Hi, our research customers want a cheap way to teach their seven-axis arms by hand. Please design a leader arm: a half-scale copy of the follower's joint layout that is screwed to a bench. The operator takes it by a grip and moves it, with a trigger for the follower's gripper. A computer reads every angle over USB. We'd build about 100 a year, to order, and price matters more than polish.

The follower, at full size: shoulder axis 333 mm above the table, 316 mm on to elbow level, elbow axis 82.5 mm off the upper arm's line and forearm line 82.5 mm off the elbow axis, 384 mm to the wrist axis, 88 mm across to the last one. Its travels, base to hand, are ±166°, ±105°, ±166°, −176° to −7°, ±165°, 25° to 265° and ±175°. I'd like the leader to cover all of that. Read each joint to a quarter of a degree or better. People will hold this for hours, so the hand shouldn't carry more than about 3 N, and closing the trigger should take 8 N at most. It should open by itself.

Keep the whole thing under 700 g and its foot within 250 × 100 mm of bench. It runs on 5 V from a mains adapter, indoors, in dry labs. Somebody will lean on it, so it should take 10 N down on the grip in its parked pose with the joints locked, and 10 N on the trigger. We're a small robotics reseller with a row of desktop filament printers. There's no money for moulds, and one person puts each arm together with hand tools, so every screw has to be reachable with an ordinary straight driver.

# The design

**What half scale fixes**

Halving the follower fixes the skeleton: shoulder axis J2 at 166.5 mm, 158 mm to elbow level, 41.25 mm across on each side of the elbow axis J4, 192 mm to the wrist axis J6 and 44 mm to the grip axis J7. I'm free to choose what sits on those lines.

I take the parked pose with the arm folded and the grip just at the table. With J2 leaning 12° and the forearm hanging, the grip's axis stands about 172 mm in front of the base axis. The 10 N load then puts 10 × 0.172 = 1.7 N·m on J2 and on the foot of the column, and about 1.0 N·m on J4. These are structural cases with locked joints. In use the joints simply give way.

**What goes in a joint**

Each joint needs a bearing, an angle sensor, some damping and a wire to the next. I could print housings round ball bearings and put a magnetic encoder board in each. That turns more freely, but at 100 arms it means 800 small boards to mount and align a year, and nothing damps the hand. A small bus servo has all of it in one case. I choose the DYNAMIXEL XL330-M288-T for the seven arm joints and the faster XL330-M077-T for the trigger. The encoder has 12 bits, so one step is 360/4096 = 0.088°. The servos run with torque off, and the drag of their gears is the damping.

The servo's case is 20 × 34 × 23 mm with a 3 mm horn. Everything is screwed straight to the horns, so there are no further gears and no backlash from any.

**Weight in the hand**

Beyond J2 I estimate 0.285 kg. Stretched level its centre is about 0.25 m out: 0.285 × 9.81 × 0.25 = 0.7 N·m. The servo is rated at 0.1 N·m, so it can't carry that, and continuous holding isn't its job here. J4 sees about 0.3 N·m in the same pose, and J3 at least as much with the elbow bent and rolled to the side, so they can't hold the arm either. J5 to J7 see at most about 0.07 N·m, inside their rating. J1 is vertical and carries no weight in torque.

A counterweight is the obvious help. To give 0.21 N·m from 60 mm behind the shoulder it would weigh 0.21/(9.81 × 0.06) = 0.36 kg, which breaks the 700 g limit by itself once the arm is added. A torsion spring of 1.2 mm music wire does the same for a few grams. Its rate is 1.66 N·mm per degree and it is slack at J2 = −38°, so with the arm level it gives 1.66 × 128 = 212 N·mm. The hand then carries about (0.70 − 0.21)/0.44 = 1.1 N at full stretch. Near the table I estimate nearer 2 N.

The elbow gets a second spring of 1.0 mm wire at 0.7 N·mm per degree, which pushes the forearm open: 130 N·mm when parked and 20 N·mm stretched.

**Forks at the bends, bare horns at the rolls**

At J2, J4 and J6 the load tries to pull the link sideways off the servo. A single cheek on the horn would leave that to the servo's short plain bearing. I put a fork round the servo, with the horn at 14.5 mm on one side and a bought idler disc on the other. The fork is 0.3 mm wider than the stack, and the idler's screws draw the disc out to meet it. The rear cheek stands 4.8 mm off the servo's back, because the bus leads leave there.

The roll joints J1, J3, J5 and J7 turn on the horn alone. It keeps them short, but the horn is then in the load path. At J1, with the horn's edge as pivot, 1.7 N·m puts about 1700 × 14/328 = 73 N on the farthest of the four M2 screws, which hold in 2.4 mm of acetal.

**The printed links**

Nine printed PLA pieces suit this workshop: there are no tools to pay for, and a change costs nothing. Printing does ask me to choose which way each piece lies. The two columns stand upright so that their servo seats need no support. They taper from a 30 mm foot to a 25 × 28 mm head, with four flutes in line with the horn screws. The flutes are the driver's way in. At the shoulder column's foot the fluted section bends at about 1.2 MPa, which is modest even across the layers.

The upper arm is printed on its side, so that layers run along beam and cheeks. If its front cheek takes the whole torque, 1700/(3.6 × 24²/6) gives about 5 MPa. The elbow link stands on its 21.5 mm fluted neck, where 1.5 N·m gives about 3 MPa.

Every horn has a pilot with 0.1 mm a side, either a rim round it or a spigot in its recess. Holes drilled to 2.1 mm clock the link. What angular error remains is removed by storing the offsets in a known pose.

**Grip and trigger**

The trigger servo lies inside the grip, under its roof, with the lever on its horn. A 1.1 mm wire spring lies round the horn and opens the lever against a rib. With 60° of preload and 51° of stroke, at about 24 mm from the axis, the finger feels 1.24 × 60/24 = 3.1 N open and 1.24 × 111/24 = 5.7 N closed.

**Leads, board and base**

The servos have no hollow shaft, so one three-wire bus runs outside the links. Each loop is tied on both sides of its joint, so that no plug takes a pull. The hub board and a bought USB adapter sit behind the base servo on a 204 × 80 mm plate. Stacking them under the arm would shorten the plate, but the switch and the bus sockets face up and would be buried.

Eight idle servos draw 8 × 17 mA = 0.14 A. A resettable fuse holds 1.6 A and trips by 2.8 A, below the 3 A of plugs and leads. That covers one stalled servo, not eight. The hub's switch cuts all eight; the emergency stop belongs with the follower.

**Order of assembly**

The base servo goes in first, then the column on its horn. The J3 servo is screwed to the upper arm while the fork is still empty, because the driver passes through two 4.2 mm holes in the fork's bridge. The J2 servo, upper arm and slack spring are joined on the bench and lowered into the column together, which runs the spring's fixed leg into its hole. The elbow follows in the same way, then forearm, wrist and grip. Servo, spring and trigger slide into the grip as one unit, and that winds the spring. The hub board and adapter then go on the base, and the leads are tied last. The next servo hides a column's horn screws, so to change the J1 or J5 servo I first lift out the one in the column's head, with the arm beyond it.

**Check against the brief**

- Joint layout at half scale: met.
- Travel: J2 (±105°) and J4 (−176° to −7°) met, with contact a degree or so past J2's ends and J4's folded end. J6 is missed: it runs from 25° to 200°, not 265°, because the wrist link's bridge meets the forearm. Before release the wrist link must be reshaped, with the fork's bridge moved toward the grip, and the leads bunched above it rerouted, so that both clear the forearm over the whole travel. J1, J3, J5 and J7 have no hard stops. Only the wrap of their leads limits them, so their range is to be tested with leads tied.
- Reading: steps of 0.088° meet the quarter degree in resolution. Play and flex under the hand are to be tested.
- Hand load of 3 N: estimated at 1 to 2 N plus gear drag, to be tested.
- Trigger: the spring asks for 5.7 N when closed, about 24 mm from the axis. The drag of the gears comes on top, so the finger's force and the opening by itself are to be tested.
- Mass: 525 g by estimate against 700 g, to be weighed.
- Foot: 204 × 80 mm against 250 × 100 mm, met. The lead loops swing outside it, above the bench.
- 5 V supply: met; the servos are 5 V types and in use draw 0.14 A of the 1.6 A that the fuse holds. The hub board is open, which suits a dry lab.
- 10 N on the grip: the printed sections worked out above are lightly stressed, at 5 MPa or less against the 20 MPa or so that PLA bears across its layers. The screws of the J1 and J3 horns, the thin prongs that hold the J2 servo and the servos' plain bearings are the weak spots, to be tested. The servos can't be the lock: they stall at 0.52 N·m, against 1.7 N·m on J2 and 1.0 N·m on J4. The model has no other lock, so I have to ask the buyer what locks the joints; if the arm must do it, J2, J4 and J6 need locks that bypass the gears, since J6 sees 0.44 N·m, over four times its servo's rating.
- 10 N on the trigger: about 2 MPa in the lever; to be tested on its stops.
- Straight driver: met with a 3 mm blade at least 112 mm long, for the foot of the shoulder column; flutes, holes and counterbores lead to every screw.
- Price: not costed. Eight servos will dominate it. The parts have to be priced before release, and the printing and assembly hours for 100 arms a year worked out.

One weakness remains that I accept. The springs ease the arm but don't balance it, so when let go it sinks to the table. Unscrewed from the bench, it stands only while the grip rests there.

What I can't accept is that the follower copies the sinking at twice the size and could hit someone beside it. Before release the grip must have a hold-to-run switch that stops the follower as soon as the hand lets go. This need is missed so far. I have to work out where the hand keeps the switch pressed without tiring, how its wires cross seven joints, and how it stops the follower without relying on the computer. For the last I need the buyer to name the follower's stop input.

The restart is a rule for the computer's program, and I settle it here: when the switch is pressed again, the follower starts only once the leader is back in the follower's pose, or it would jump to where the leader sank.

The model doesn't have two of these changes yet: it still has the wrist link and lead run that meet the forearm, and it has no hold-to-run switch.

design.py (build123d, millimetres) builds the pieces and their assembly, and ends with product, the parts list, where each made piece names the folder of its shop programs. Its other words: bodies: what moves as one, the first standing still; joins: how the copies of a body hold; joints: a tree, each at 0 in the pose drawn; flexible: thin and springy; stops: copies that meet at the end of a range; springs: their two ends; cables: drawn only; order: each copy with the way it comes from, and how far; show: about six seconds of the product at work; stands: false if it is held, hung or bolted down; mounted: what a wall, door or bench holds; in_place: wound, tied or threaded where it sits; yearly: how many are made in a year; spec: the ratings, loads, sizes and flows of such a product; drives: what moves each axis; tools: tool points with their payload. Part 1 of 2:

FILE: design.py
"""Seven-axis leader arm for teleoperation: a half-scale, hand-moved copy of the follower's joint layout."""
import math
from itertools import accumulate

from build123d import *


# ---------------------------------------------------------------- Axes
SHOULDER_Z = 166.5  # table to J2
UPPER_ARM = 158  # J2 to elbow level
ELBOW_OFFSET = 41.25  # J3 to J4, and J4 to J5
FOREARM = 192  # elbow level to J6
WRIST_OFFSET = 44  # J6 to J7
# Pose and travel of each axis, in the follower's angles
POSE = {"J1": 0, "J2": 12, "J3": 3, "J4": -164, "J5": 2, "J6": 176, "J7": 1, "trigger": 0}
TRAVEL = {"J1": (-166, 166), "J2": (-105, 105), "J3": (-166, 166), "J4": (-176, -7), "J5": (-165, 165),
          "J6": (25, 200),  # the follower goes on to 265; here the wrist link's bridge meets the forearm
          "J7": (-175, 175), "trigger": (0, 51)}

# ---------------------------------------------------------------- DYNAMIXEL XL330 servo
SERVO_W, SERVO_L, SERVO_D, SERVO_R = 20, 34, 23, 1.5
SERVO_NOSE = 9.5  # output axis to the near end
SERVO_TAIL = SERVO_L - SERVO_NOSE
SERVO_MID = SERVO_L / 2 - SERVO_NOSE  # output axis to the middle of the case
CASE_PITCH = (16, 30)
CASE_HOLES = [(i * CASE_PITCH[0] / 2, j * CASE_PITCH[1] / 2 - SERVO_MID) for j in (-1, 1) for i in (-1, 1)]
TAIL_HOLES = CASE_HOLES[:2]
TAIL_SCREW = -TAIL_HOLES[0][1]
CASE_SEAMS = (5.5, -7)
HORN_D, HORN_T, HORN_PCD, SHAFT_D, SHAFT_L = 16, 3, 12, 6, 5
HORN_RECESS = (5, 0.8)  # over its centre screw: across, deep
HORN_FACE = SERVO_D / 2 + HORN_T
HORN_HEIGHT = SERVO_D + HORN_T
PILOT_D, PILOT_DEPTH, HORN_SCREW_L = 1.6, 6.5, 6  # for M2 tapping screws

# ---------------------------------------------------------------- JST EH bus connectors
EH_PITCH, EH_W, EH_H, EH_WALL, EH_FLOOR, EH_PIN, EH_MATED = 2.5, 3.8, 6, 0.6, 1, 0.64, 8
EH_L, EH_GRIP = 4 * EH_PITCH, 0.02  # a plug is that much longer, at each end, than its header's well
SOCKET_X, SOCKET_Y, SOCKET_WINDOW = (SERVO_W - EH_W) / 2 - 0.4, 8, (8, 8)
PLUG_SUNK = 1  # a seated plug's top, under the servo's back
PLUG_ROOM, PLUG_GAP = EH_L + 1, 1
WIRE_D, WIRE_PITCH, BEND_R = 1.4, 1.5, 4.25

# ---------------------------------------------------------------- Shared by the printed links
CLEAR_D, KEY_D = 2.4, 5  # M2 clearance hole; way for the driver
CLOSE_D = 2.1  # drilled, where the screws clock a link on its horn or a servo on its flange
PILOT_GAP, RIM_H, RIM_T = 0.1, 1.2, 1.3  # a side, at every pilot; rim round a horn
FENCE_T, FENCE_H, FENCE_L = 2, 1.6, 7  # stops that locate a servo on a flange
HORN_PLATE = 3.6  # under the heads of the horn screws, whose ends then stay 0.6 off the case behind the 3 mm horn
FLANGE_T, FLANGE_R = 3, 2  # under the heads of the case screws
SEAT_GAP, CLAMP_GAP = 0.2, 0.1  # a side: round a servo, and where its screws draw the seat's walls onto it
LEAD_IN, EDGE_R = 0.5, 1
CHEEK = HORN_FACE + HORN_PLATE  # outer face of a fork's front cheek
FORK_GAP = 0.3  # a fork is that much wider than horn, servo and idler; the idler floats on its stub, and its screws draw it out
IDLER_FACE = HORN_FACE + FORK_GAP
REAR_IN, REAR = 16.3, 19.3  # faces of the rear cheek, which stands off on a hub and passes 0.85 over the leads
HEAD_BORE = 4.2  # for the head of an M2 screw
SEAT_Y = 14  # outer face of a servo's seat, inside a fork
SEAT_DEPTH = 10
LEAD_X, LEAD_Y = 2.5, SERVO_D / 2 - PLUG_SUNK + BEND_R  # where a lead lies on the back of such a seat
WEB_T = 10
MARK_D, MARK_DEPTH = 1.5, 2  # small blind holes

# ---------------------------------------------------------------- Base
PLATE_X, PLATE_W, PLATE_T, PLATE_R = (-175, 29), 80, 10, 5
TABLE_HOLE_D, TABLE_HOLE_IN = 5, 7
GRID_X, GRID_PITCH, GRID_D = -119.75, (24.5, 21.5), 3.4
SLOT_X, SLOT_SIZE = -62, (9, 20)
CHANNEL_W, CHANNEL_H = 9, PLATE_T - FLANGE_T
PEDESTAL_X, PEDESTAL_W, PEDESTAL_H = (-27.5, 15), 27, 22.5
GUSSET_T, GUSSET_X, END_GUSSET_T, TAIL_GUSSET_X, GUSSET_BLEND = 3, (-15.5, 5), 5, -42, 1.5
COLUMN_Z = PLATE_T + HORN_HEIGHT

# ---------------------------------------------------------------- Fluted columns
FOOT_D = 30
FOOT_SECTION, HEAD_SECTION = (29.4, 29.4, 14.4), (25, 2 * SEAT_Y, 3)  # across, along the next axis, corner radius
FLUTE_AT, FLUTE_R, FLUTE_MOUTH = 6.3, 2.7, 10
SHOULDER_LUG = (-8.5, -2.5, 23, 24.8, 34.5)  # x from, x to, reach, top and foot below J2
SHOULDER_LUG_SLOPE = 17  # height of the slope under it
SADDLE_T, SADDLE_L = 3, 8  # across the rear flute, under a tie
FOOT_MARK, FRONT_MARK, SIDE_MARK = 12.5, (8.4, 85.5), (-7.5, 76)  # on the forearm

# ---------------------------------------------------------------- Upper arm
ARM_W, ARM_FRONT, ARM_WALL = 24, -5, 4
BRIDGE_Z = (15.5, 20, 22)  # underside, top at the cheek, top at the beam
ARM_TOP = 72.5  # back of the J3 servo
CHEEK_TIP = (4.5, 11, 3)  # half width and length of the cheek's tip; where the taper starts
CHANNEL_Z, WINDOW_AT, WINDOW_SIZE = 25, (6.5, 38), (13, 22)
ARM_LUG, ARM_LUG_END = [(4.5, 9), (11, 9), (11, 0), (8.3, 0), (8.3, 2.6), (4.5, 5)], 31
ARM_MARK = (9.5, -15.5)

# ---------------------------------------------------------------- Elbow link and elbow fork
NECK_Z, NECK_D, NECK_MOUTH = ARM_TOP + HORN_HEIGHT, 21.5, 7.5
BEAM_X, BEAM_Z, BEAM_R = (-11.5, 52), (129, 143.5), 4
TONGUE_X, TONGUE_W, BEAM_MARK = 60, 12, (15.5, 133)
ELBOW_LUG = (33.8, 39.3, 31, 137.8)  # x from, x to, reach, underside
FORK_R, FORK_X, FORK_CORNER = 10, (15, 51.5), 4
FORK_LUG, FORK_LUG_END = [(8.2, -1), (11, -1), (11, -14.5), (2, -14.5), (2, -7.5), (7, -7.5), (8.2, -4)], 29.5
FORK_MARKS = ((16, -7.5), (30, -7.5))
HANGER_Z = -51.7  # back of the J5 servo
WEB_X, FIN_X, FIN_T, FIN_GAP = 17.3, 57, 5, 0.4
FOREARM_Z = HANGER_Z - HORN_HEIGHT

# ---------------------------------------------------------------- Wrist link
WRIST_R, WRIST_BRIDGE, WRIST_BEVEL = 10.5, (16, 20), 2
WRIST_NECK_X, WRIST_NECK_Z = 31, (-15, 1)
WRIST_Z, WRIST_TOE = -30, -21  # back of the J7 servo; top of the web's far end
WRIST_SLOPE = (WRIST_NECK_Z[1] - WRIST_TOE) / (WRIST_OFFSET + SERVO_TAIL - WRIST_NECK_X)

# ---------------------------------------------------------------- Grip and trigger
GRIP_Z, GRIP_TOP, PAD_D, GRIP_CLOCK = WRIST_Z - HORN_HEIGHT, -63.5, 18, 45
HOUSING_X, HOUSING_Y, HOUSING_Z, GUARD_T = (-12.5, 32), (-21, 18.5), -90.5, 3
POST_X, POST_R, POST_Z, PRONG_W, GRIP_EDGE = -19.5, 11.5, -108, 22, 2.5
UPPER_PRONG = [(-20, GRIP_TOP), (-59, GRIP_TOP), (-58.5, -76), (-34.5, -82), (-27, -93), (-20, -93)]
PRONG_PLAN = [(-60, 11), (-20, 7.5)]  # x, half width
LOWER_PRONG = [(-22, -84), (-26, -103), (-33, -109.5), (-52, -110), (-66, -117.5), (-63.5, -123.6), (-19, -123.6), (-7.5, -113), (-6, -102), (-11, -84)]
GUARD_ARCH = [(0, HOUSING_Z), (6.5, -72), (13, -69), (19, -70.5), (29.5, -78), (HOUSING_X[1], -76)]
TRIGGER_AT = (15, 2.5, -79)  # middle of the trigger servo, on its output axis
TRIGGER_HUB, TRIGGER_T, PADDLE_W, TRIGGER_CLOCK = 9.5, 5.6, 21.6, 12
# From the hub down the lever's back, round its tip, up the finger's saddle and over the spur
TRIGGER_OUTLINE = [(-4, -11.5), (-0.5, -19), (4, -29), (10.5, -37), (19, -43), (24, -43.7), (26.7, -40), (25.5, -36), (21.5, -31.5),
                   (17, -25), (15.3, -18), (16, -10), (18, -4), (18, -0.5), (15, 1), (11, 1.5)]
PADDLE_CLEAR, COIL_ROOM = 14.5, 2.3  # round the servo; relief behind the lever for the spring
TRIGGER_STOP = (12, 15, 1.4)  # from the trigger's axis: x from, x to, underside

# ---------------------------------------------------------------- Torsion springs
BOSS_D, BOSS_END, BOSS_HEAD_D, BOSS_HEAD_T = 8, 30.2, 9.6, 1
COIL_START, LEG_PLAY = 20.5, 0.4
# Music wire: its diameter, coil radius, fixed leg, its angle on the coil, turns in degrees, moving leg, pitch, wind-up in this pose
# Shoulder: 1.66 N mm a degree, slack at J2 = -38 and acting both ways from there: 83 N mm as drawn, 212 level, 0.7 of the wire's strength at 105
SHOULDER_SPRING = dict(d=1.2, r=5.2, fixed=33, start=180, wind=6 * 360 + 110, moving=10, pitch=1.25, free=50)
# Elbow: 0.7 N mm a degree: 130 N mm as drawn, which balances the hanging forearm, 78 at a right angle and 20 stretched
ELBOW_SPRING = dict(d=1, r=5.1, fixed=20, start=180, wind=7 * 360 + 164, moving=13.5, pitch=-1.05, free=185)
TRIGGER_SPRING = dict(d=1.1, r=9.65, fixed=18, start=90, wind=3 * 360 + 90, moving=18, pitch=1.15, free=60)
SHOULDER_LEG_Y, ELBOW_LEG_Y = (COIL_START + spring["wind"] / 360 * abs(spring["pitch"]) for spring in (SHOULDER_SPRING, ELBOW_SPRING))  # outer legs

# ---------------------------------------------------------------- Hub board and USB adapter
HUB_SIZE, HUB_T, HUB_R, HUB_HOLE_D = (58, 51), 1.6, 1, 3.2
HUB_AT = (GRID_X + GRID_PITCH[0] / 2, -GRID_PITCH[1] / 2)
HUB_HOLES = [(i * GRID_PITCH[0], j * GRID_PITCH[1]) for i in (-1, 1) for j in (-1, 1)]
SPACER_H, SPACER_AF, SPACER_TAP, SPACER_STUD = 10, 7, 7.5, 6
SPACER_FLOOR, NUT_AF, NUT_H = 3, 5.5, 2.4  # M3 nuts under the plate
HUB_SOCKET_X, TTL_Y, RS485_Y = (-12.5, -6, 0.5), -5, -17.5
JACK_AT, TERMINAL_AT, SWITCH_AT, HEADER_AT = (-16.5, 7.7), (-25, -3.6), (-11.5, 19), (-0.3, 17.5)
JACK_PINS = [(0, 0, 90), (-6, 0, 90), (-3, -4.7, 0)]  # x, y, angle of the blade
JACK_SLOT, TERMINAL_PITCH, SWITCH_PITCH, HEADER_PITCH = (3, 1), 3.5, 5, 5.5
EH_HOLE, TERMINAL_HOLE, SWITCH_HOLE, HEADER_HOLE, LEG_L = 0.95, 1.2, 1.4, 1.4, 3.2
CAPACITOR_PITCH, CAPACITOR_HOLE = 3.5, 0.8
CAPACITOR_AT, LAMP_AT, RESISTOR_AT = (-5.8, 6.8), (-26, -10.5), (-26, -14.5)
FUSE_AT = (SWITCH_AT[0], 9.5)  # on the underside
ADAPTER_AT, ADAPTER_SIZE, ADAPTER_WALL, ADAPTER_BOARD_Z = (12.6, 0.5), (18, 48, 14.6), 1.2, 7.8
ADAPTER_SOCKETS = ((-0.3, -12.5), (5, -11.5))
RIVET_D, RIVET_HOLE, RIVET_PITCH = 2, 2.1, (10, 36)

# ---------------------------------------------------------------- Cable ties
TIE_W, TIE_T, TIE_HEAD, LEAD_ROOM, LOOP_TIE_D = 2.5, 1, (4.4, 3.2, 4), 1.5, 6
TIE_WAY, TIE_SUNK = (3.2, 1.6), 1  # ring channel of an anchor: wide, high; its centre under the face
SHOULDER_TIE_Z, FOREARM_TIE_Z, ARM_TIE_Z, FIN_TIE, WRIST_TIE_X = 77.5, (7.5, 96), 31.5, (46, -12.5), 32.5


# ================================================================ Frames of the links
def servo_frame(origin, horn, tail):
    """Where a servo lies: its middle on the output axis, the way its horn faces, the way its long end points."""
    return Location(Plane(origin, x_dir=Vector(horn).cross(Vector(tail)), z_dir=horn))


F0 = Location()
F1 = Rot(0, 0, POSE["J1"])
F2 = F1 * Pos(0, 0, SHOULDER_Z) * Rot(0, POSE["J2"], 0)
F3 = F2 * Rot(0, 0, POSE["J3"])
F4 = F3 * Pos(ELBOW_OFFSET, 0, UPPER_ARM) * Rot(0, -180 - POSE["J4"], 0)
F5 = F4 * Pos(ELBOW_OFFSET, 0, 0) * Rot(0, 0, -POSE["J5"])
F6 = F5 * Pos(0, 0, -FOREARM) * Rot(0, 180 - POSE["J6"], 0)
F7 = F6 * Pos(WRIST_OFFSET, 0, 0) * Rot(0, 0, -POSE["J7"])
F8 = F7 * Pos(TRIGGER_AT) * Rot(0, POSE["trigger"], 0)
FRAME = {"base": F0, "link 1": F1, "link 2": F2, "link 3": F3, "link 4": F4, "link 5": F5, "link 6": F6, "grip": F7, "trigger": F8}
BODIES = list(FRAME)

UP, DOWN, FRONT, BACK, OUT, IN = (0, 0, 1), (0, 0, -1), (0, -1, 0), (0, 1, 0), (1, 0, 0), (-1, 0, 0)
SERVO_IN_LINK = [
    servo_frame((0, 0, PLATE_T + SERVO_D / 2), UP, IN),
    servo_frame((0, 0, SHOULDER_Z), FRONT, DOWN),
    servo_frame((0, 0, ARM_TOP + SERVO_D / 2), UP, BACK),
    servo_frame((ELBOW_OFFSET, 0, UPPER_ARM), FRONT, DOWN),
    servo_frame((ELBOW_OFFSET, 0, HANGER_Z - SERVO_D / 2), DOWN, IN),
    servo_frame((0, 0, -FOREARM), FRONT, UP),
    servo_frame((WRIST_OFFSET, 0, WRIST_Z - SERVO_D / 2), DOWN, OUT),
    servo_frame(TRIGGER_AT, FRONT, IN),
]
SERVO = [FRAME[body] * place for body, place in zip(BODIES, SERVO_IN_LINK)]
HORN = [F1 * SERVO_IN_LINK[0], F2 * Rot(90, 0, 0), F3 * SERVO_IN_LINK[2], F4 * Rot(90, 0, 0),
        F5 * Pos(-ELBOW_OFFSET, 0, 0) * SERVO_IN_LINK[4], F6 * Rot(90, 0, 0),
        F7 * Pos(-WRIST_OFFSET, 0, 0) * SERVO_IN_LINK[6] * Rot(0, 0, GRIP_CLOCK), F8 * Rot(90, 0, 0) * Rot(0, 0, TRIGGER_CLOCK)]
FORKED = (1, 3, 5)  # the servos that stand in a fork and carry an idler
FLIP = Rot(0, 180, 0)
IDLER = [HORN[k] * FLIP * Pos(0, 0, FORK_GAP) for k in FORKED]
# Between each plug and its loop a tie holds the lead on the plug's own link: a point of the face, the way this looks, the way the lead runs
ANCHORS = {"base": ((-SOCKET_Y, 29.5, PLATE_T), UP, BACK),
           "link 2": ((-WEB_T / 2, SOCKET_Y, 63.5), IN, DOWN),
           "link 3": ((ELBOW_OFFSET + LEAD_X, SEAT_Y, 132.2), BACK, DOWN),
           "link 4": ((ELBOW_OFFSET - SOCKET_Y, WEB_T / 2, -40), BACK, UP),
           "grip": ((TRIGGER_AT[0] - SOCKET_Y, HOUSING_Y[1], -67.4), BACK, DOWN)}
ANCHOR = {body: Plane(Vector(spot) - Vector(face) * TIE_SUNK, x_dir=face, z_dir=way) for body, (spot, face, way) in ANCHORS.items()}
SHOULDER_COLUMN = F1 * Pos(0, 0, COLUMN_Z)
FOREARM_COLUMN = F5 * Pos(0, 0, FOREARM_Z) * FLIP
HUB = Pos(*HUB_AT, PLATE_T + SPACER_H)
HUB_TOP = HUB * Pos(0, 0, HUB_T)
ADAPTER = HUB_TOP * Pos(*ADAPTER_AT)


# ================================================================ Sketches and features that the pieces share
def block(x, y, z, mode=Mode.ADD):
    """A box between two values on each axis."""
    with Locations((sum(x) / 2, sum(y) / 2, sum(z) / 2)):
        Box(abs(x[1] - x[0]), abs(y[1] - y[0]), abs(z[1] - z[0]), mode=mode)


def side(y):
    """The plane across a link at y; its sketch has x and z, and it faces -y."""
    return Plane.XZ.offset(-y)


def outline(points, radius=0):
    with BuildSketch(mode=Mode.PRIVATE) as sketch:
        with BuildLine():
            Polyline(*points, close=True)
        make_face()
        if radius:
            fillet(sketch.vertices(), radius)
    return sketch.sketch


def flutes(mouth, at):
    """Four flutes in line with the horn screws, a mouth wide at that radius."""
    flare = (mouth / 2 - FLUTE_R) / (at - FLUTE_AT)
    with BuildSketch(mode=Mode.PRIVATE) as one:
        with BuildLine():
            lean = math.atan(flare)
            x, y = FLUTE_AT - FLUTE_R * math.sin(lean), FLUTE_R * math.cos(lean)
            far = (at + 4, y + flare * (at + 4 - x))
            ThreePointArc((x, y), (FLUTE_AT - FLUTE_R, 0), (x, -y))
            Polyline((x, -y), (far[0], -far[1]), far, (x, y))
        make_face()
    return [one.sketch.rotate(Axis.Z, 90 * k) for k in range(4)]


def horn_holes(plane, depth):
    """Close holes for the four screws of an XL330 horn."""
    with BuildPart(mode=Mode.PRIVATE) as holes:
        with BuildSketch(plane):
            with PolarLocations(HORN_PCD / 2, 4):
                Circle(CLOSE_D / 2)
        extrude(amount=depth)
    return holes.part


def horn_foot(z, d):
    """A round foot on the XL330 horn whose face lies at z; its rim is the pilot."""
    bore, low = HORN_D / 2 + PILOT_GAP, z - RIM_H
    with BuildPart(mode=Mode.PRIVATE) as foot:
        with BuildSketch(Plane.XZ) as section:
            add(outline([(0, z), (bore, z), (bore, low), (d / 2, low), (d / 2, z + HORN_PLATE), (0, z + HORN_PLATE)]))
            chamfer(section.vertices().group_by(Axis.Y)[0], 0.4)
        revolve(axis=Axis.Z)
        add(horn_holes(Plane.XY.offset(z), HORN_PLATE), mode=Mode.SUBTRACT)
    return foot.part


def horn_spigot(plane):
    """The pilot that enters the recess of an XL330 horn."""
    with BuildPart(mode=Mode.PRIVATE) as spigot:
        with BuildSketch(plane):
            Circle(HORN_RECESS[0] / 2 - PILOT_GAP)
        extrude(amount=HORN_RECESS[1] - PILOT_GAP)
        chamfer(spigot.edges().sort_by(Axis(plane.origin, plane.z_dir))[-1], 0.3)
    return spigot.part


def fork_seats(bridge):
    """Inside a fork whose bridge lies at that angle: a half rim that the XL330 horn slides home in, and a hub for the idler."""
    bore = HORN_D / 2 + PILOT_GAP
    with BuildPart(mode=Mode.PRIVATE) as seats:
        with BuildSketch(side(-HORN_FACE)) as rim:
            Circle(bore + RIM_T)
            Circle(bore, mode=Mode.SUBTRACT)
            Rectangle(HORN_D, 2 * HORN_D, rotation=bridge, align=(Align.MIN, Align.CENTER), mode=Mode.INTERSECT)
            chamfer([v for v in rim.vertices() if math.hypot(v.X, v.Y) < bore + 0.01 and abs(Vector(v).dot(Vector(OUT).rotate(Axis.Z, bridge))) < 0.01], 0.4)
        extrude(amount=-RIM_H)
        with BuildSketch(side(REAR_IN)):
            Circle(HORN_D / 2)
        extrude(amount=REAR_IN - IDLER_FACE)
        chamfer(at_y(seats.edges(), IDLER_FACE), LEAD_IN)
    return seats.part


def fork_holes():
    """For the screws of horn and idler; the idler's heads are sunk."""
    with BuildPart(mode=Mode.PRIVATE) as holes:
        add(horn_holes(side(REAR), REAR + CHEEK))
        with BuildSketch(side(REAR)):
            with PolarLocations(HORN_PCD / 2, 4):
                Circle(HEAD_BORE / 2)
        extrude(amount=REAR - IDLER_FACE - HORN_PLATE)
    return holes.part


def servo_flange(servo, corner, width=SERVO_W + 1):
    """The plate on the back of an XL330 case, with four screw holes, a notch for each plug, and three stops round the corner that the case is set in."""
    (i, j), back = corner, -SERVO_D / 2
    with BuildPart(mode=Mode.PRIVATE) as stop:
        with BuildSketch(Plane.XZ):
            top = back + FENCE_H
            add(outline([(-1, back), (PILOT_GAP, back), (PILOT_GAP, top - LEAD_IN), (PILOT_GAP + LEAD_IN, top), (FENCE_T, top), (FENCE_T, back - FLANGE_T), (-1, back - FLANGE_T)]))
        extrude(amount=FENCE_L / 2, both=True)
    with BuildPart(mode=Mode.PRIVATE) as flange:
        with BuildSketch(Plane.XY.offset(back)):
            with Locations((0, -SERVO_MID)):
                RectangleRounded(width, SERVO_L + 1, FLANGE_R)
            with Locations([(s * (WEB_T / 2 + 5), -SOCKET_Y) for s in (-1, 1)]):
                Rectangle(10, PLUG_ROOM, mode=Mode.SUBTRACT)
            with Locations(CASE_HOLES):
                Circle(CLOSE_D / 2, mode=Mode.SUBTRACT)
        extrude(amount=-FLANGE_T)
        with Locations(*[Pos(i * SERVO_W / 2, s * (PLUG_ROOM + FENCE_L) / 2 - SOCKET_Y) * Rot(0, 0, 90 - 90 * i) for s in (-1, 1)],
                       Pos(0, j * SERVO_L / 2 - SERVO_MID) * Rot(0, 0, 90 * j)):
            add(stop.part)
    return servo * flange.part


def tie_channel(body):
    """The ring that leads a cable tie under the face of that body's anchor."""
    with BuildPart(mode=Mode.PRIVATE) as channel:
        with BuildSketch(ANCHOR[body]):
            Circle(LOOP_TIE_D / 2 + TIE_WAY[1])
            Circle(LOOP_TIE_D / 2, mode=Mode.SUBTRACT)
        extrude(amount=TIE_WAY[0] / 2, both=True)
    return channel.part


def at_y(edges, y):
    return [e for e in edges if abs(e.bounding_box().min.Y - y) < 1e-3 and abs(e.bounding_box().max.Y - y) < 1e-3]


def spring_boss():
    """The arbor of a torsion spring, on the front cheek. The slack coil snaps over its head, whose four flats let the horn screws by."""
    with BuildPart(mode=Mode.PRIVATE) as boss:
        with BuildSketch(side(BOSS_HEAD_T - BOSS_END)):
            Circle(BOSS_HEAD_D / 2)
        extrude(amount=BOSS_HEAD_T)
        chamfer(boss.edges().sort_by(Axis.Y)[0], 0.4)
        with BuildSketch(side(-CHEEK)):
            Rectangle(BOSS_D + 0.2, BOSS_D + 0.2)
        extrude(amount=BOSS_END, mode=Mode.INTERSECT)
        with BuildSketch(side(-CHEEK)):
            Circle(BOSS_D / 2)
        extrude(amount=BOSS_END - BOSS_HEAD_T - CHEEK)
    return boss.part


def spring_lug(points, end, spring, turned, leg_y):
    """A lug on the front cheek of a link that stands turned so far, slotted from its end, with a lead-in, for the spring's moving leg at leg_y."""
    wide = spring["d"] + LEG_PLAY
    with BuildPart(mode=Mode.PRIVATE) as lug:
        with BuildSketch(side(1 - CHEEK)):
            add(outline(points, 0.7))
        extrude(amount=end - CHEEK + 1)
        chamfer(lug.edges().group_by(Axis.Y)[0], 0.4)
        leg = Location(side(0)) * Rot(0, 0, spring["start"] - spring["wind"] + turned) * Pos(spring["r"] - LEG_PLAY / 2, 0) * Rot(90, 0, 0)
        with BuildSketch(Plane(leg)):
            half = [(wide / 2, leg_y - wide / 2), (wide / 2, end - LEAD_IN), (wide / 2 + LEAD_IN, end)]
            add(outline(half + [(-x, y) for x, y in reversed(half)]))
        extrude(amount=spring["moving"] + 1.5, mode=Mode.SUBTRACT)
    return lug.part


def leg_hole(spring, x, y, z):
    """Mouth and diameter of the hole that traps the fixed leg of a spring whose axis lies at x."""
    return (x - spring["r"] + LEG_PLAY / 2, -y, z), spring["d"] + LEG_PLAY


SHOULDER_LEG_HOLE = leg_hole(SHOULDER_SPRING, 0, COIL_START, SHOULDER_Z - COLUMN_Z - SHOULDER_LUG[3])
ELBOW_LEG_HOLE = leg_hole(ELBOW_SPRING, ELBOW_OFFSET, ELBOW_LEG_Y, BEAM_Z[1])


def column_section(z, length):
    """Width, depth and corner radius of a column at z above its foot."""
    t = min((z - HORN_PLATE) / (length - SERVO_TAIL - HORN_PLATE), 1)
    return [a + (b - a) * t for a, b in zip(FOOT_SECTION, HEAD_SECTION)]


def column(length, ties):
    """A fluted column from a horn to the next servo, whose axis lies at that length, with ties at those heights."""
    floor = length - SERVO_TAIL
    with BuildPart(mode=Mode.PRIVATE) as part:
        for z, size in ((HORN_PLATE, FOOT_SECTION), (floor, HEAD_SECTION)):
            with BuildSketch(Plane.XY.offset(z)):
                RectangleRounded(*size)
        loft(ruled=True)
        with BuildSketch(Plane.XY.offset(floor)):
            RectangleRounded(*HEAD_SECTION)
        extrude(amount=SEAT_DEPTH)
        chamfer(part.edges().group_by(Axis.Z)[-1], 0.8)
        # Seat of the XL330 case, with a lead-in
        with BuildSketch(Plane.XY.offset(floor)):
            Rectangle(SERVO_W + 2 * SEAT_GAP, SERVO_D + 2 * CLAMP_GAP)
        extrude(amount=SEAT_DEPTH, mode=Mode.SUBTRACT)
        chamfer(part.faces().sort_by(Axis.Z)[-1].inner_wires()[0].edges(), LEAD_IN)
        # The flutes let a driver reach the horn screws, and leave four prongs round the servo
        with BuildSketch(Plane.XY.offset(HORN_PLATE)):
            add(flutes(FLUTE_MOUTH, SEAT_Y))
        extrude(amount=length, mode=Mode.SUBTRACT)
        add(horn_foot(0, FOOT_D))
        # Saddles that the ties press the leads on, clear of the driver's way
        for z in ties:
            face = column_section(z + SADDLE_L / 2, length)[1] / 2
            inner = SERVO_D / 2 + CLAMP_GAP + LEAD_IN if z > floor else face - SADDLE_T
            block((-FLUTE_MOUTH / 2 - 0.3, FLUTE_MOUTH / 2 + 0.3), (inner, face), (z - SADDLE_L / 2, min(z + SADDLE_L / 2, floor + SEAT_DEPTH - 0.8)))
        with BuildSketch(Plane.XZ):
            with Locations([(x, length + y) for x, y in TAIL_HOLES]):
                Circle(CLEAR_D / 2)
        extrude(amount=SEAT_Y, both=True, mode=Mode.SUBTRACT)
    return part.part


# ================================================================ Printed pieces
def make_base():
    top = PLATE_T + PEDESTAL_H
    middle, length = sum(PLATE_X) / 2, PLATE_X[1] - PLATE_X[0]
    with BuildPart() as base:
        with BuildSketch():
            with Locations((middle, 0)):
                RectangleRounded(length, PLATE_W, PLATE_R)
        extrude(amount=PLATE_T)
        chamfer(base.edges().group_by(Axis.Z)[0] + base.edges().group_by(Axis.Z)[-1], LEAD_IN)
        # Pedestal, with two gussets to each long edge and one at each end, blended into its walls
        toe, crest, ends = PLATE_W / 2 - 1, PEDESTAL_W / 2, (TAIL_GUSSET_X, PLATE_X[1] - 1)
        with BuildPart() as pedestal:
            with BuildSketch(Plane.XY.offset(PLATE_T)) as plan:
                with Locations((sum(PEDESTAL_X) / 2, 0)):
                    RectangleRounded(PEDESTAL_X[1] - PEDESTAL_X[0], PEDESTAL_W, 2)
                with Locations([(x, 0) for x in GUSSET_X]):
                    Rectangle(GUSSET_T, 2 * toe)
                with Locations((sum(ends) / 2, 0)):
                    Rectangle(ends[1] - ends[0], END_GUSSET_T)
                fillet([v for v in plan.vertices() if (abs(abs(v.Y) - crest) < 0.01 and any(abs(v.X - x) < GUSSET_T for x in GUSSET_X))
                        or (abs(v.Y) < END_GUSSET_T and ends[0] + 1 < v.X < ends[1] - 1)], GUSSET_BLEND)
            extrude(amount=PEDESTAL_H)
            with BuildSketch(Plane.YZ):
                add(outline([(-toe, PLATE_T), (toe, PLATE_T), (crest, top), (-crest, top)]))
            extrude(amount=PLATE_W, both=True, mode=Mode.INTERSECT)
            with BuildSketch(Plane.XZ):
                add(outline([(ends[0], PLATE_T), (ends[1], PLATE_T), (PEDESTAL_X[1], top), (PEDESTAL_X[0], top)]))
            extrude(amount=PLATE_W, both=True, mode=Mode.INTERSECT)
        # Seat of the J1 servo, with a lead-in and a window on each side
        with BuildSketch(Plane.XY.offset(PLATE_T)):
            with Locations((-SERVO_MID, 0)):
                RectangleRounded(SERVO_L + 2 * SEAT_GAP, SERVO_W + 2 * SEAT_GAP, 1)
        extrude(amount=PEDESTAL_H, mode=Mode.SUBTRACT)
        chamfer(base.faces().sort_by(Axis.Z)[-1].inner_wires()[0].edges(), LEAD_IN)
        block((GUSSET_X[0] + GUSSET_T / 2, GUSSET_X[1] - GUSSET_T / 2), (-toe, toe), (PLATE_T, top), Mode.SUBTRACT)
        # Holes for the table, the grid for boards, and the cable slot
        with Locations((middle, 0, PLATE_T)):
            with GridLocations(length - 2 * TABLE_HOLE_IN, PLATE_W - 2 * TABLE_HOLE_IN, 2, 2):
                CounterSinkHole(TABLE_HOLE_D / 2, TABLE_HOLE_D / 2 + LEAD_IN, PLATE_T, 90)
        with BuildSketch():
            with Locations((GRID_X, 0)):
                with GridLocations(*GRID_PITCH, 4, 4):
                    Circle(GRID_D / 2)
            with Locations((SLOT_X, 0)):
                RectangleRounded(*SLOT_SIZE, 1)
            with Locations([(y, x) for x, y in CASE_HOLES]):
                Circle(CLEAR_D / 2)
            # Ways for the two plugs of the J1 servo; the rear lead comes up again behind the pedestal
            with Locations((-SOCKET_Y, 1.5 - SOCKET_X)):
                RectangleRounded(PLUG_ROOM, EH_W + 4.4, 1)
            with Locations((-SOCKET_Y, SOCKET_X + 6.5)):
                RectangleRounded(PLUG_ROOM, EH_W + 14, 1)
        extrude(amount=PLATE_T, mode=Mode.SUBTRACT)
        # Cable channel, counterbores and nut pockets in the underside
        with BuildSketch():
            with Locations(((SLOT_X - SOCKET_Y) / 2, 0)):
                Rectangle(-SLOT_X - SOCKET_Y, CHANNEL_W)
            with Locations((-SOCKET_Y - 2.5, -3.1)):
                RectangleRounded(PLUG_ROOM + 5, CHANNEL_W + 6.2, 1)
            with Locations([(y, x) for x, y in CASE_HOLES]):
                Circle(KEY_D / 2)
        extrude(amount=CHANNEL_H, mode=Mode.SUBTRACT)
        with BuildSketch():
            with Locations([(HUB_AT[0] + x, HUB_AT[1] + y) for x, y in HUB_HOLES]):
                RegularPolygon(NUT_AF / 2 + SEAT_GAP, 6, major_radius=False)
        extrude(amount=PLATE_T - SPACER_FLOOR, mode=Mode.SUBTRACT)
        add(tie_channel("base"), mode=Mode.SUBTRACT)
    return base.part


def make_shoulder_column():
    length = SHOULDER_Z - COLUMN_Z
    x0, x1, reach, top, foot = SHOULDER_LUG
    with BuildPart() as part:
        add(column(length, [SHOULDER_TIE_Z]))
        # Lug with a hole for the fixed leg of the shoulder spring, on a slope that needs no support
        with BuildPart() as lug:
            with BuildSketch(Plane.YZ.offset(x0)):
                add(outline([(3 - SEAT_Y, length - top), (-reach, length - top), (-reach, length - foot), (3 - SEAT_Y, length - foot - SHOULDER_LUG_SLOPE)]))
            extrude(amount=x1 - x0)
            fillet([e for e in lug.edges() if e.center().Y < 2.9 - SEAT_Y], 0.6)
        mouth, d = SHOULDER_LEG_HOLE
        with Locations(mouth):
            CounterSinkHole(d / 2, d / 2 + LEAD_IN, foot, 90)
    return part.part


def make_upper_arm():
    half, (under, low, high), (tip, long, knee) = ARM_W / 2, BRIDGE_Z, CHEEK_TIP
    top = ARM_TOP - FLANGE_T
    with BuildPart() as arm:
        # A beam that cranks forward to the horn's cheek
        with BuildSketch(Plane.YZ) as crank:
            add(outline([(-CHEEK, -long), (REAR, -long), (REAR, top), (ARM_FRONT, top), (ARM_FRONT, high), (-CHEEK, low)]))
            fillet([v for v in crank.vertices() if abs(v.Y - high) < 0.01], 3)
            fillet([v for v in crank.vertices() if abs(v.Y - low) < 0.01], 1.5)
        extrude(amount=half, both=True)
        with BuildSketch(Plane.XZ) as front:
            add(outline([(-tip, -long), (tip, -long), (half, -knee), (half, top), (-half, top), (-half, -knee)]))
            fillet([v for v in front.vertices() if v.Y < 0], 5)
        extrude(amount=REAR, both=True, mode=Mode.INTERSECT)
        fillet([e for e in arm.edges() if e.center().Z < top - 0.01 and (abs(e.center().X) > half - 0.01 or e.center().Z < 0)
                and not (e.center().Z < 0 and abs(e.center().Y) < 1)], EDGE_R)
        # Fork round horn and idler, with a lead-in; the bridge is bevelled where it swings down to the column
        block((-half, half), (-HORN_FACE, REAR_IN), (-long, under), Mode.SUBTRACT)
        chamfer([e for e in arm.edges().filter_by(Axis.Y) if abs(e.center().Z - under) < 0.01], 1.5)
        with BuildSketch(Plane.YZ):
            add(outline([(-HORN_FACE - 0.8, -long), (REAR_IN + 0.8, -long), (REAR_IN, 1.6 - long), (-HORN_FACE, 1.6 - long)]))
        extrude(amount=half, both=True, mode=Mode.SUBTRACT)
        add(fork_seats(90))
        # A channel in each side for plug and lead, and a window through the web
        for s in (-1, 1):
            with BuildSketch(side(ARM_FRONT + ARM_WALL)):
                add(outline([(s * WEB_T / 2, CHANNEL_Z + 1), (s * half, CHANNEL_Z - 1), (s * half, top), (s * WEB_T / 2, top)]))
            extrude(amount=REAR - ARM_FRONT - 2 * ARM_WALL, dir=BACK, mode=Mode.SUBTRACT)
        with BuildSketch(Plane.YZ):
            with Locations(WINDOW_AT):
                RectangleRounded(*WINDOW_SIZE, 3)
        extrude(amount=half, both=True, mode=Mode.SUBTRACT)
        add(tie_channel("link 2"), mode=Mode.SUBTRACT)
        add(servo_flange(SERVO_IN_LINK[2], (1, -1), ARM_W))
        # Ways through the bridge for a straight driver to the flange's two front screws
        with BuildSketch(Plane.XY.offset(under)):
            with Locations([(x, -y) for x, y in CASE_HOLES[2:]]):
                Circle(HEAD_BORE / 2)
        extrude(amount=top - under, mode=Mode.SUBTRACT)
        with Locations((*ARM_MARK, high)):
            Hole(MARK_D / 2, high - low + MARK_DEPTH / 2)
        # Boss of the shoulder spring, and the slotted lug that holds its moving leg
        add(spring_boss())
        add(spring_lug(ARM_LUG, ARM_LUG_END, SHOULDER_SPRING, POSE["J2"], SHOULDER_LEG_Y))
        add(fork_holes(), mode=Mode.SUBTRACT)
    return arm.part


def make_elbow_link():
    (x0, x1), (z0, z1) = BEAM_X, BEAM_Z
    floor, seat = UPPER_ARM - SERVO_TAIL, SERVO_D / 2 + CLAMP_GAP
    with BuildPart() as link:
        with BuildSketch(Plane.XY.offset(z0)) as plan:
            add(outline([(x0, -SEAT_Y), (x1, -SEAT_Y), (x1, SEAT_Y), (x0, SEAT_Y)]))
            fillet(plan.vertices().group_by(Axis.X)[0], BEAM_R)
        extrude(amount=z1 - z0)
        fillet([e for g in (0, -1) for e in link.edges().group_by(Axis.Z)[g] if e.center().X < x1 - 0.01], EDGE_R)
        # Seat of the XL330 case, open at the far end, with a lead-in
        block((ELBOW_OFFSET - SERVO_W / 2 - SEAT_GAP, x1), (-seat, seat), (floor, z1), Mode.SUBTRACT)
        chamfer([e for e in link.edges().group_by(Axis.Z)[-1] if abs(e.center().Y) < seat + 0.01 and 20 < e.center().X < x1 - 0.01], LEAD_IN)
        with BuildSketch(Plane.XZ):
            add(outline([(x1 - 5, z1), (x1, z1 - 5), (x1, z1)]))
        extrude(amount=SEAT_Y, both=True, mode=Mode.SUBTRACT)
        # Tongue that the elbow fork folds against
        with BuildPart() as tongue:
            with BuildSketch(Plane.XY.offset(z0)) as plan:
                half = [(x1 - 2, SERVO_D / 2), (x1, SERVO_D / 2), (x1, TONGUE_W / 2), (TONGUE_X, TONGUE_W / 2)]
                add(outline(half + [(x, -y) for x, y in reversed(half)]))
                fillet([v for v in plan.vertices() if abs(v.Y) < TONGUE_W / 2 + 0.01 and v.X < x1 + 0.01], 3.5)
                fillet(plan.vertices().group_by(Axis.X)[-1], 2)
            extrude(amount=floor - z0)
            fillet([e for e in tongue.edges().group_by(Axis.Z)[-1] if e.center().X > x1 - 0.01 and abs(e.center().Y) < SERVO_D / 2 - 0.1], 1.5)
        # Fluted neck on the J3 horn; the flutes go on as holes through the beam
        with BuildSketch(Plane.XY.offset(NECK_Z + HORN_PLATE)) as section:
            Circle(NECK_D / 2)
            add(flutes(NECK_MOUTH, NECK_D / 2), mode=Mode.SUBTRACT)
            fillet([v for v in section.vertices() if math.hypot(v.X, v.Y) > NECK_D / 2 - 0.01], 0.8)
        extrude(amount=z0 - NECK_Z - HORN_PLATE)
        add(horn_foot(NECK_Z, NECK_D))
        with Locations((0, 0, z1)):
            with PolarLocations(FLUTE_AT, 4):
                CounterSinkHole(KEY_D / 2, KEY_D / 2 + LEAD_IN, z1 - z0, 90)
        # Lug with a hole for the fixed leg of the elbow spring, arched over the case screw
        a, b, reach, under = ELBOW_LUG
        with BuildPart() as lug:
            with BuildSketch(Plane.YZ.offset(a)):
                with BuildLine():
                    Polyline((6 - reach, under), (-reach, under), (-reach, z1), (1 - SEAT_Y, z1), (1 - SEAT_Y, under), (-SEAT_Y, under))
                    ThreePointArc((-SEAT_Y, under), (3 - (reach + SEAT_Y) / 2, under + 1.5), (6 - reach, under))
                make_face()
            extrude(amount=b - a)
            fillet(lug.edges().filter_by(Axis.Z).group_by(Axis.Y)[0], 1.5)
        with BuildSketch(Plane.XZ):
            with Locations([(ELBOW_OFFSET + x, UPPER_ARM + y) for x, y in TAIL_HOLES]):
                Circle(CLEAR_D / 2)
        extrude(amount=SEAT_Y, both=True, mode=Mode.SUBTRACT)
        mouth, d = ELBOW_LEG_HOLE
        with Locations(mouth):
            CounterSinkHole(d / 2, d / 2 + LEAD_IN, z1 - z0, 90)
        add(tie_channel("link 3"), mode=Mode.SUBTRACT)
        with BuildSketch(side(-SEAT_Y)):
            with Locations(BEAM_MARK):
                Circle(MARK_D / 2)
        extrude(amount=-MARK_DEPTH, mode=Mode.SUBTRACT)
    return link.part


def make_elbow_fork():
    x0, x1 = FORK_X
    screws = [(ELBOW_OFFSET + y, x) for x, y in CASE_HOLES]
    with BuildPart() as fork:
        with BuildSketch(side(REAR)):
            Circle(FORK_R)
            Rectangle(x1, 2 * FORK_R, align=(Align.MIN, Align.CENTER))
        extrude(amount=REAR + CHEEK)
        fillet(fork.edges().filter_by(Axis.Z).group_by(Axis.X)[-1], FORK_CORNER)
        chamfer([e for e in fork.edges() if not FORK_CORNER - CHEEK - 0.01 < e.center().Y < REAR - FORK_CORNER + 0.01 and not (e.geom_type == GeomType.LINE and abs(e.center().Z) < 1)], 0.7)
        # Fork round horn and idler, with a lead-in
        block((-FORK_R, x0), (-HORN_FACE, REAR_IN), (-FORK_R, FORK_R), Mode.SUBTRACT)
        chamfer([e for y in (-HORN_FACE, REAR_IN) for e in at_y(fork.edges(), y) if e.center().X < x0 - 0.01], LEAD_IN)
        add(fork_seats(0))
        # Web and flange that the J5 servo hangs from
        with BuildSketch(Plane.XY.offset(-FORK_R)) as web:
            add(outline([(x, y) for x, ys in ((WEB_X, (1, -1)), (x1, (-1, 1))) for y in (WEB_T / 2 * s for s in ys)], EDGE_R))
        extrude(amount=-FORK_R - HANGER_Z - FLANGE_T, dir=DOWN)
        add(tie_channel("link 4"), mode=Mode.SUBTRACT)
        add(servo_flange(SERVO_IN_LINK[4], (1, -1)))
        # Fin that backs the servo; its end clears the forearm's flange
        with BuildSketch(Plane.XY.offset(FOREARM_Z + RIM_H + FIN_GAP)) as fin:
            add(outline([(ELBOW_OFFSET + SERVO_NOSE + SEAT_GAP, s * FIN_T / 2) for s in (1, -1)] + [(FIN_X, s * FIN_T / 2) for s in (-1, 1)]))
            fillet(fin.vertices().group_by(Axis.X)[-1], 1.5)
        extrude(amount=FORK_R - FOREARM_Z - RIM_H - FIN_GAP)
        # Ways for the driver to the four case screws; the outer two are open flutes
        with Locations([(x, y, FORK_R) for x, y in screws[:2]]):
            CounterSinkHole(KEY_D / 2, KEY_D / 2 + LEAD_IN, 2 * FORK_R, 90)
        with BuildSketch():
            with Locations([(x + 3, y) for x, y in screws[2:]]):
                SlotCenterToCenter(6, KEY_D + 0.6)
        extrude(amount=FORK_R, both=True, mode=Mode.SUBTRACT)
        # Boss of the elbow spring, and the slotted lug that holds its moving leg
        add(spring_boss())
        add(spring_lug(FORK_LUG, FORK_LUG_END, ELBOW_SPRING, -180 - POSE["J4"], COIL_START))
        add(fork_holes(), mode=Mode.SUBTRACT)
        with BuildSketch(side(-CHEEK)):
            with Locations(*FORK_MARKS):
                Circle(MARK_D / 2)
        extrude(amount=-MARK_DEPTH, mode=Mode.SUBTRACT)
        # Slot for a cable tie
        block((FIN_TIE[0] - TIE_T - 1, FIN_TIE[0]), (-WEB_T, WEB_T), (FIN_TIE[1] - 1.6, FIN_TIE[1] + 1.6), Mode.SUBTRACT)
    return fork.part


def make_forearm_column():
    length = FOREARM + FOREARM_Z
    with BuildPart() as part:
        add(column(length, FOREARM_TIE_Z))
        # Small blind holes in the foot, over the two front screws and in the outer side
        (x, z), (y, high) = FRONT_MARK, SIDE_MARK
        with Locations(Plane((0, -FOOT_MARK, -RIM_H), z_dir=DOWN), *[Plane((s * x, -column_section(z, length)[1] / 2, z), z_dir=FRONT) for s in (-1, 1)],
                       Plane((-column_section(high, length)[0] / 2, y, high), z_dir=IN)):
            Hole(MARK_D / 2, MARK_DEPTH)
    return part.part


def make_wrist_link():
    (x0, x1), (low, high) = WRIST_BRIDGE, WRIST_NECK_Z
    heel, toe, sole = WRIST_OFFSET - SERVO_NOSE, WRIST_OFFSET + SERVO_TAIL, WRIST_Z + FLANGE_T
    with BuildPart() as link:
        # A dog-leg, seen from the side; seen from above it narrows from the fork to a web
        with BuildSketch(Plane.XZ) as profile:
            Circle(WRIST_R)
            add(outline([(0, WRIST_R), (0, -WRIST_R), (x1, -WRIST_R), (WRIST_NECK_X, low), (heel, low - WRIST_SLOPE * (heel - WRIST_NECK_X)),
                         (heel, sole), (toe, sole), (toe, WRIST_TOE), (WRIST_NECK_X, high), (x1, WRIST_R)]))
            fillet([v for v in profile.vertices() if v.X > 1 and v.Y > sole + 1], 1.5)
        extrude(amount=REAR, both=True)
        with BuildSketch() as plan:
            rear, front = ([(-2 * WRIST_R, y), (x1 + 1, y), (WRIST_NECK_X - 1, WEB_T / 2), (toe + 1, WEB_T / 2)] for y in (REAR, CHEEK))
            add(outline(rear + [(x, -y) for x, y in reversed(front)]))
            fillet([v for v in plan.vertices() if 0 < v.X < toe], 1.2)
        extrude(amount=-WRIST_Z, both=True, mode=Mode.INTERSECT)
        fillet([e for e in link.edges() if abs(e.center().Y) > 1 and e.center().Z > sole + 0.01
                and not (x1 < e.center().X < WRIST_NECK_X and e.geom_type == GeomType.LINE and abs(e.tangent_at(0).Z) > 0.99)], 0.7)
        # Fork round horn and idler, with a lead-in; the bridge is bevelled where it swings up to the forearm
        block((-WRIST_R, x0), (-HORN_FACE, REAR_IN), (-WRIST_R, WRIST_R), Mode.SUBTRACT)
        chamfer([e for y in (-HORN_FACE, REAR_IN) for e in at_y(link.edges(), y) if e.center().X < x0 - 0.01], LEAD_IN)
        with BuildSketch(side(REAR_IN)):
            add(outline([(x0, WRIST_R - WRIST_BEVEL), (x0 + WRIST_BEVEL, WRIST_R), (x0, WRIST_R)]))
        extrude(amount=REAR_IN + HORN_FACE, mode=Mode.SUBTRACT)
        add(fork_seats(0))
        add(servo_flange(SERVO_IN_LINK[6], (-1, 1)))
        add(fork_holes(), mode=Mode.SUBTRACT)
    return link.part

def make_grip():
    (x0, x1), (y0, y1), (sx, sy, sz) = HOUSING_X, HOUSING_Y, TRIGGER_AT
    roof, wall, ceiling = sz + SERVO_W / 2 + SEAT_GAP, sy + SERVO_D / 2, sz - SOCKET_X + EH_W / 2 + PLUG_GAP
    with BuildPart() as grip:
        # Housing of the trigger servo
        block(HOUSING_X, HOUSING_Y, (HOUSING_Z, GRIP_TOP))
        fillet(grip.edges().filter_by(Axis.Z) + grip.edges().group_by(Axis.Z)[-1], 1.5)
        # Round post with a prong above and below the hand
        with BuildPart() as post:
            with BuildSketch(Plane.XZ):
                with BuildLine():
                    Polyline((POST_X - POST_R + GRIP_EDGE, GRIP_TOP), (POST_X, GRIP_TOP), (POST_X, POST_Z - POST_R))
                    RadiusArc((POST_X, POST_Z - POST_R), (POST_X - POST_R, POST_Z), POST_R)
                    Line((POST_X - POST_R, POST_Z), (POST_X - POST_R, GRIP_TOP - GRIP_EDGE))
                    RadiusArc((POST_X - POST_R, GRIP_TOP - GRIP_EDGE), (POST_X - POST_R + GRIP_EDGE, GRIP_TOP), GRIP_EDGE)
                make_face()
            revolve(axis=Axis((POST_X, 0, 0), UP))
        with BuildPart() as throat:
            block((POST_X, x0 + 2), (-PRONG_W / 2, PRONG_W / 2), (HOUSING_Z - 6, GRIP_TOP))
            fillet(throat.edges().filter_by(Axis.X).group_by(Axis.Z)[-1], GRIP_EDGE)
        with BuildPart() as upper:
            with BuildSketch(Plane.XZ) as profile:
                add(outline(UPPER_PRONG))
                fillet([v for v in profile.vertices() if v.X < -30], 3.5)
            extrude(amount=POST_R, both=True)
            with BuildSketch(Plane.XY.offset(GRIP_TOP)):
                add(outline(PRONG_PLAN + [(x, -y) for x, y in reversed(PRONG_PLAN)]))
            extrude(amount=40, dir=DOWN, mode=Mode.INTERSECT)
            fillet([e for e in upper.edges() if abs(e.center().Y) > 1 and e.center().X < -20.1 and e.center().Z > UPPER_PRONG[-1][1] + 0.1], GRIP_EDGE)
        with BuildPart() as lower:
            with BuildSketch(Plane.XZ):
                add(outline(LOWER_PRONG, 3))
            extrude(amount=PRONG_W / 2, both=True)
            fillet(at_y(lower.edges(), -PRONG_W / 2) + at_y(lower.edges(), PRONG_W / 2), GRIP_EDGE)
        # Bay for servo and trigger, open below and in front
        block((sx - SERVO_TAIL - SEAT_GAP, x1), (y0 + GUARD_T, wall), (HOUSING_Z, roof), Mode.SUBTRACT)
        with BuildSketch(side(y0)) as arch:
            add(outline(GUARD_ARCH + [(x1, HOUSING_Z)]))
            fillet([v for v in arch.vertices() if 1 < v.X < 25], 6)
            fillet([v for v in arch.vertices() if 25 < v.X < x1 - 1], 1.5)
        extrude(amount=GUARD_T, dir=BACK, mode=Mode.SUBTRACT)
        # Rib that the spring holds the open trigger's shoulder against
        block((sx + TRIGGER_STOP[0], sx + TRIGGER_STOP[1]), (y0 + GUARD_T, sy - HORN_FACE - LEAD_IN), (sz + TRIGGER_STOP[2], roof))
        # The far wall carries the servo and is notched for its plug
        with BuildSketch(side(wall)):
            add(outline([(x1, -73), (x1 - 6.5, HOUSING_Z), (x1, HOUSING_Z)]))
            with Locations((sx - SOCKET_Y, ceiling)):
                Rectangle(EH_L + 2 * PLUG_GAP, SERVO_W, align=(Align.CENTER, Align.MAX))
            with Locations([(sx + y, sz + x) for x, y in CASE_HOLES]):
                Circle(CLEAR_D / 2)
        extrude(amount=y1 - wall, dir=BACK, mode=Mode.SUBTRACT)
        chamfer([e for e in at_y(grip.edges(), y1) if abs(e.center().X - sx + SOCKET_Y) < PLUG_ROOM / 2 + PLUG_GAP and e.center().Z < sz], 0.8)
        with BuildSketch(side(wall + FLANGE_T)):
            with Locations([(sx + y, sz + x) for x, y in CASE_HOLES]):
                Circle(HEAD_BORE / 2)
        extrude(amount=y1 - wall, dir=BACK, mode=Mode.SUBTRACT)
        add(tie_channel("grip"), mode=Mode.SUBTRACT)
        # Pad on the J7 horn, screwed from inside the bay
        with BuildSketch(Plane.XZ):
            with BuildLine():
                Polyline((PAD_D / 2 + 1.5, GRIP_TOP), (0, GRIP_TOP), (0, GRIP_Z), (PAD_D / 2 - LEAD_IN, GRIP_Z), (PAD_D / 2, GRIP_Z - LEAD_IN), (PAD_D / 2, GRIP_TOP + 1.5))
                RadiusArc((PAD_D / 2, GRIP_TOP + 1.5), (PAD_D / 2 + 1.5, GRIP_TOP), -1.5)
            make_face()
        revolve(axis=Axis.Z)
        add(horn_spigot(Plane.XY.offset(GRIP_Z)))
        with Locations(Plane((0, 0, roof), z_dir=DOWN)):
            with PolarLocations(HORN_PCD / 2, 4, GRIP_CLOCK):
                CounterBoreHole(CLOSE_D / 2, HEAD_BORE / 2, GRIP_Z - HORN_PLATE - roof, GRIP_Z - roof)
    return grip.part


def make_trigger():
    with BuildPart() as trigger:
        with BuildSketch(side(-HORN_FACE - TRIGGER_T)):
            with BuildLine():
                hub = CenterArc((0, 0), TRIGGER_HUB, 35, 175)
                Spline(hub @ 1, *TRIGGER_OUTLINE, hub @ 0, tangents=(hub % 1, hub % 0))
            make_face()
        extrude(amount=PADDLE_W, dir=BACK)
        chamfer(at_y(trigger.edges(), -HORN_FACE - TRIGGER_T), LEAD_IN)
        fillet(at_y(trigger.edges(), PADDLE_W - HORN_FACE - TRIGGER_T), EDGE_R)
        # Behind the hub the paddle clears the servo through its whole stroke, and has a flat for the spring's leg
        with BuildSketch(side(-HORN_FACE - COIL_ROOM)):
            Circle(PADDLE_CLEAR)
            leg = TRIGGER_SPRING["r"] + TRIGGER_SPRING["d"] / 2
            add(outline([(leg, 0), (leg, -20), (-12, -29), (-12, 0)]))
        extrude(amount=PADDLE_W, dir=BACK, mode=Mode.SUBTRACT)
        # Hub on the horn, which the coil lies round
        with BuildSketch(side(-HORN_FACE)):
            Circle(HORN_D / 2)
        extrude(amount=COIL_ROOM)
        add(horn_spigot(Plane((0, -HORN_FACE, 0), z_dir=BACK)))
        with Locations(side(-HORN_FACE - TRIGGER_T)):
            with PolarLocations(HORN_PCD / 2, 4, TRIGGER_CLOCK):
                CounterBoreHole(CLOSE_D / 2, HEAD_BORE / 2, TRIGGER_T - HORN_PLATE, TRIGGER_T)
    return trigger.part


# ================================================================ Springs
def spring_path(r, fixed, start, wind, moving, pitch, **_):
    """Tip of the fixed leg, start and end of the coil, tip of the moving leg. The coil runs clockwise about z."""
    def on_coil(angle, z):
        a = math.radians(angle)
        return Vector(r * math.cos(a), r * math.sin(a), z), Vector(math.sin(a), -math.cos(a), 0)
    (a, ahead), (b, onward) = on_coil(start, 0), on_coil(start - wind, pitch * wind / 360)
    return a - ahead * fixed, a, b, b + onward * moving


def torsion_spring(sizes):
    tip, a, b, end = spring_path(**sizes)
    pitch, turns = sizes["pitch"], sizes["wind"] / 360
    with BuildPart() as spring:
        with BuildLine() as path:
            Line(tip, a)
            coil = Helix(abs(pitch), abs(pitch) * turns, sizes["r"], direction=(0, 0, math.copysign(1, pitch)), lefthand=pitch > 0, mode=Mode.PRIVATE)
            begins = math.degrees(math.atan2((coil @ 0).Y, (coil @ 0).X))
            coil = coil.rotate(Axis.Z, sizes["start"] - begins)
            steps = math.ceil(turns * 2)
            add([coil.edge().trim(k / steps, (k + 1) / steps) for k in range(steps)])
            Line(b, end)
        with BuildSketch(Plane(tip, z_dir=a - tip)):
            Circle(sizes["d"] / 2)
        sweep(path=path.wire())
    return spring.part


def make_shoulder_spring():
    return torsion_spring(SHOULDER_SPRING)


def make_elbow_spring():
    return torsion_spring(ELBOW_SPRING)


def make_trigger_spring():
    return torsion_spring(TRIGGER_SPRING)


# ================================================================ Hub board
def eh_pins(ways):
    return [(0, (k - (ways - 1) / 2) * EH_PITCH) for k in range(ways)]


def pair(at, pitch):
    return [(at[0], at[1] + s * pitch / 2) for s in (-1, 1)]


RIVETS = [(ADAPTER_AT[0] + i * RIVET_PITCH[0] / 2, ADAPTER_AT[1] + j * RIVET_PITCH[1] / 2) for i in (-1, 1) for j in (-1, 1)]


def make_hub_board():
    with BuildPart() as board:
        with BuildSketch():
            RectangleRounded(*HUB_SIZE, HUB_R)
            sockets = [(x + u, y + v) for x in HUB_SOCKET_X for y, ways in ((TTL_Y, 3), (RS485_Y, 4)) for u, v in eh_pins(ways)]
            for spots, d in ((HUB_HOLES, HUB_HOLE_D), (RIVETS, RIVET_HOLE), (sockets, EH_HOLE), (pair(TERMINAL_AT, TERMINAL_PITCH), TERMINAL_HOLE),
                             (pair(SWITCH_AT, SWITCH_PITCH), SWITCH_HOLE), (pair(HEADER_AT, HEADER_PITCH), HEADER_HOLE), (pair(CAPACITOR_AT, CAPACITOR_PITCH), CAPACITOR_HOLE)):
                with Locations(spots):
                    Circle(d / 2, mode=Mode.SUBTRACT)
            for x, y, angle in JACK_PINS:
                with Locations((JACK_AT[0] + x, JACK_AT[1] + y)):
                    SlotOverall(*JACK_SLOT, rotation=angle, mode=Mode.SUBTRACT)
        extrude(amount=HUB_T)
    return board.part


# ================================================================ Bought pieces
def make_servo_case():
    with BuildPart() as case:
        with BuildSketch():
            with Locations((0, -SERVO_MID)):
                RectangleRounded(SERVO_W, SERVO_L, SERVO_R)
        extrude(amount=SERVO_D / 2, both=True)
        chamfer(case.edges().group_by(Axis.Z)[0] + case.edges().group_by(Axis.Z)[-1], 0.3)
        # Seams of the three shells
        with BuildSketch(*[Plane.XY.offset(z) for z in CASE_SEAMS]):
            with Locations((0, -SERVO_MID)):
                Rectangle(SERVO_W + 2, SERVO_L + 2)
                RectangleRounded(SERVO_W - 0.4, SERVO_L - 0.4, SERVO_R, mode=Mode.SUBTRACT)
        extrude(amount=0.3, mode=Mode.SUBTRACT)
        for s in (-1, 1):
            # Pocket of a bus socket, with its window in the side
            for x, (length, depth) in ((SOCKET_X + EH_W / 2, (EH_L, EH_MATED + PLUG_SUNK)), (SERVO_W / 2, SOCKET_WINDOW)):
                block((s * (SOCKET_X - EH_W / 2), s * x), (-SOCKET_Y - length / 2, -SOCKET_Y + length / 2), (-SERVO_D / 2, depth - SERVO_D / 2), Mode.SUBTRACT)
            with Locations(Plane((0, 0, s * SERVO_D / 2), x_dir=OUT, z_dir=(0, 0, s))):
                Hole(SHAFT_D / 2 + 0.02, SHAFT_L)
                with Locations([(x, s * y) for x, y in CASE_HOLES]):
                    Hole(PILOT_D / 2, PILOT_DEPTH)
        # Window of the status light
        block((-3, 3), (SERVO_NOSE - 0.5, SERVO_NOSE), (1.2 - SERVO_D / 2, 2.6 - SERVO_D / 2), Mode.SUBTRACT)
    return case.part


def make_servo_horn():
    """Also the idler disc on a servo's back."""
    with BuildPart() as horn:
        with BuildSketch(Plane.XY.offset(HORN_FACE)):
            Circle(HORN_D / 2)
        extrude(amount=0.1 - HORN_T)
        chamfer(horn.edges().sort_by(Axis.Z)[-1], 0.3)
        with BuildSketch(Plane.XY.offset(HORN_FACE)):
            Circle(SHAFT_D / 2)
        extrude(amount=-HORN_T - SHAFT_L)
        with Locations((0, 0, HORN_FACE)):
            Hole(HORN_RECESS[0] / 2, HORN_RECESS[1])
            with PolarLocations(HORN_PCD / 2, 4):
                Hole(PILOT_D / 2, HORN_T)
    return horn.part
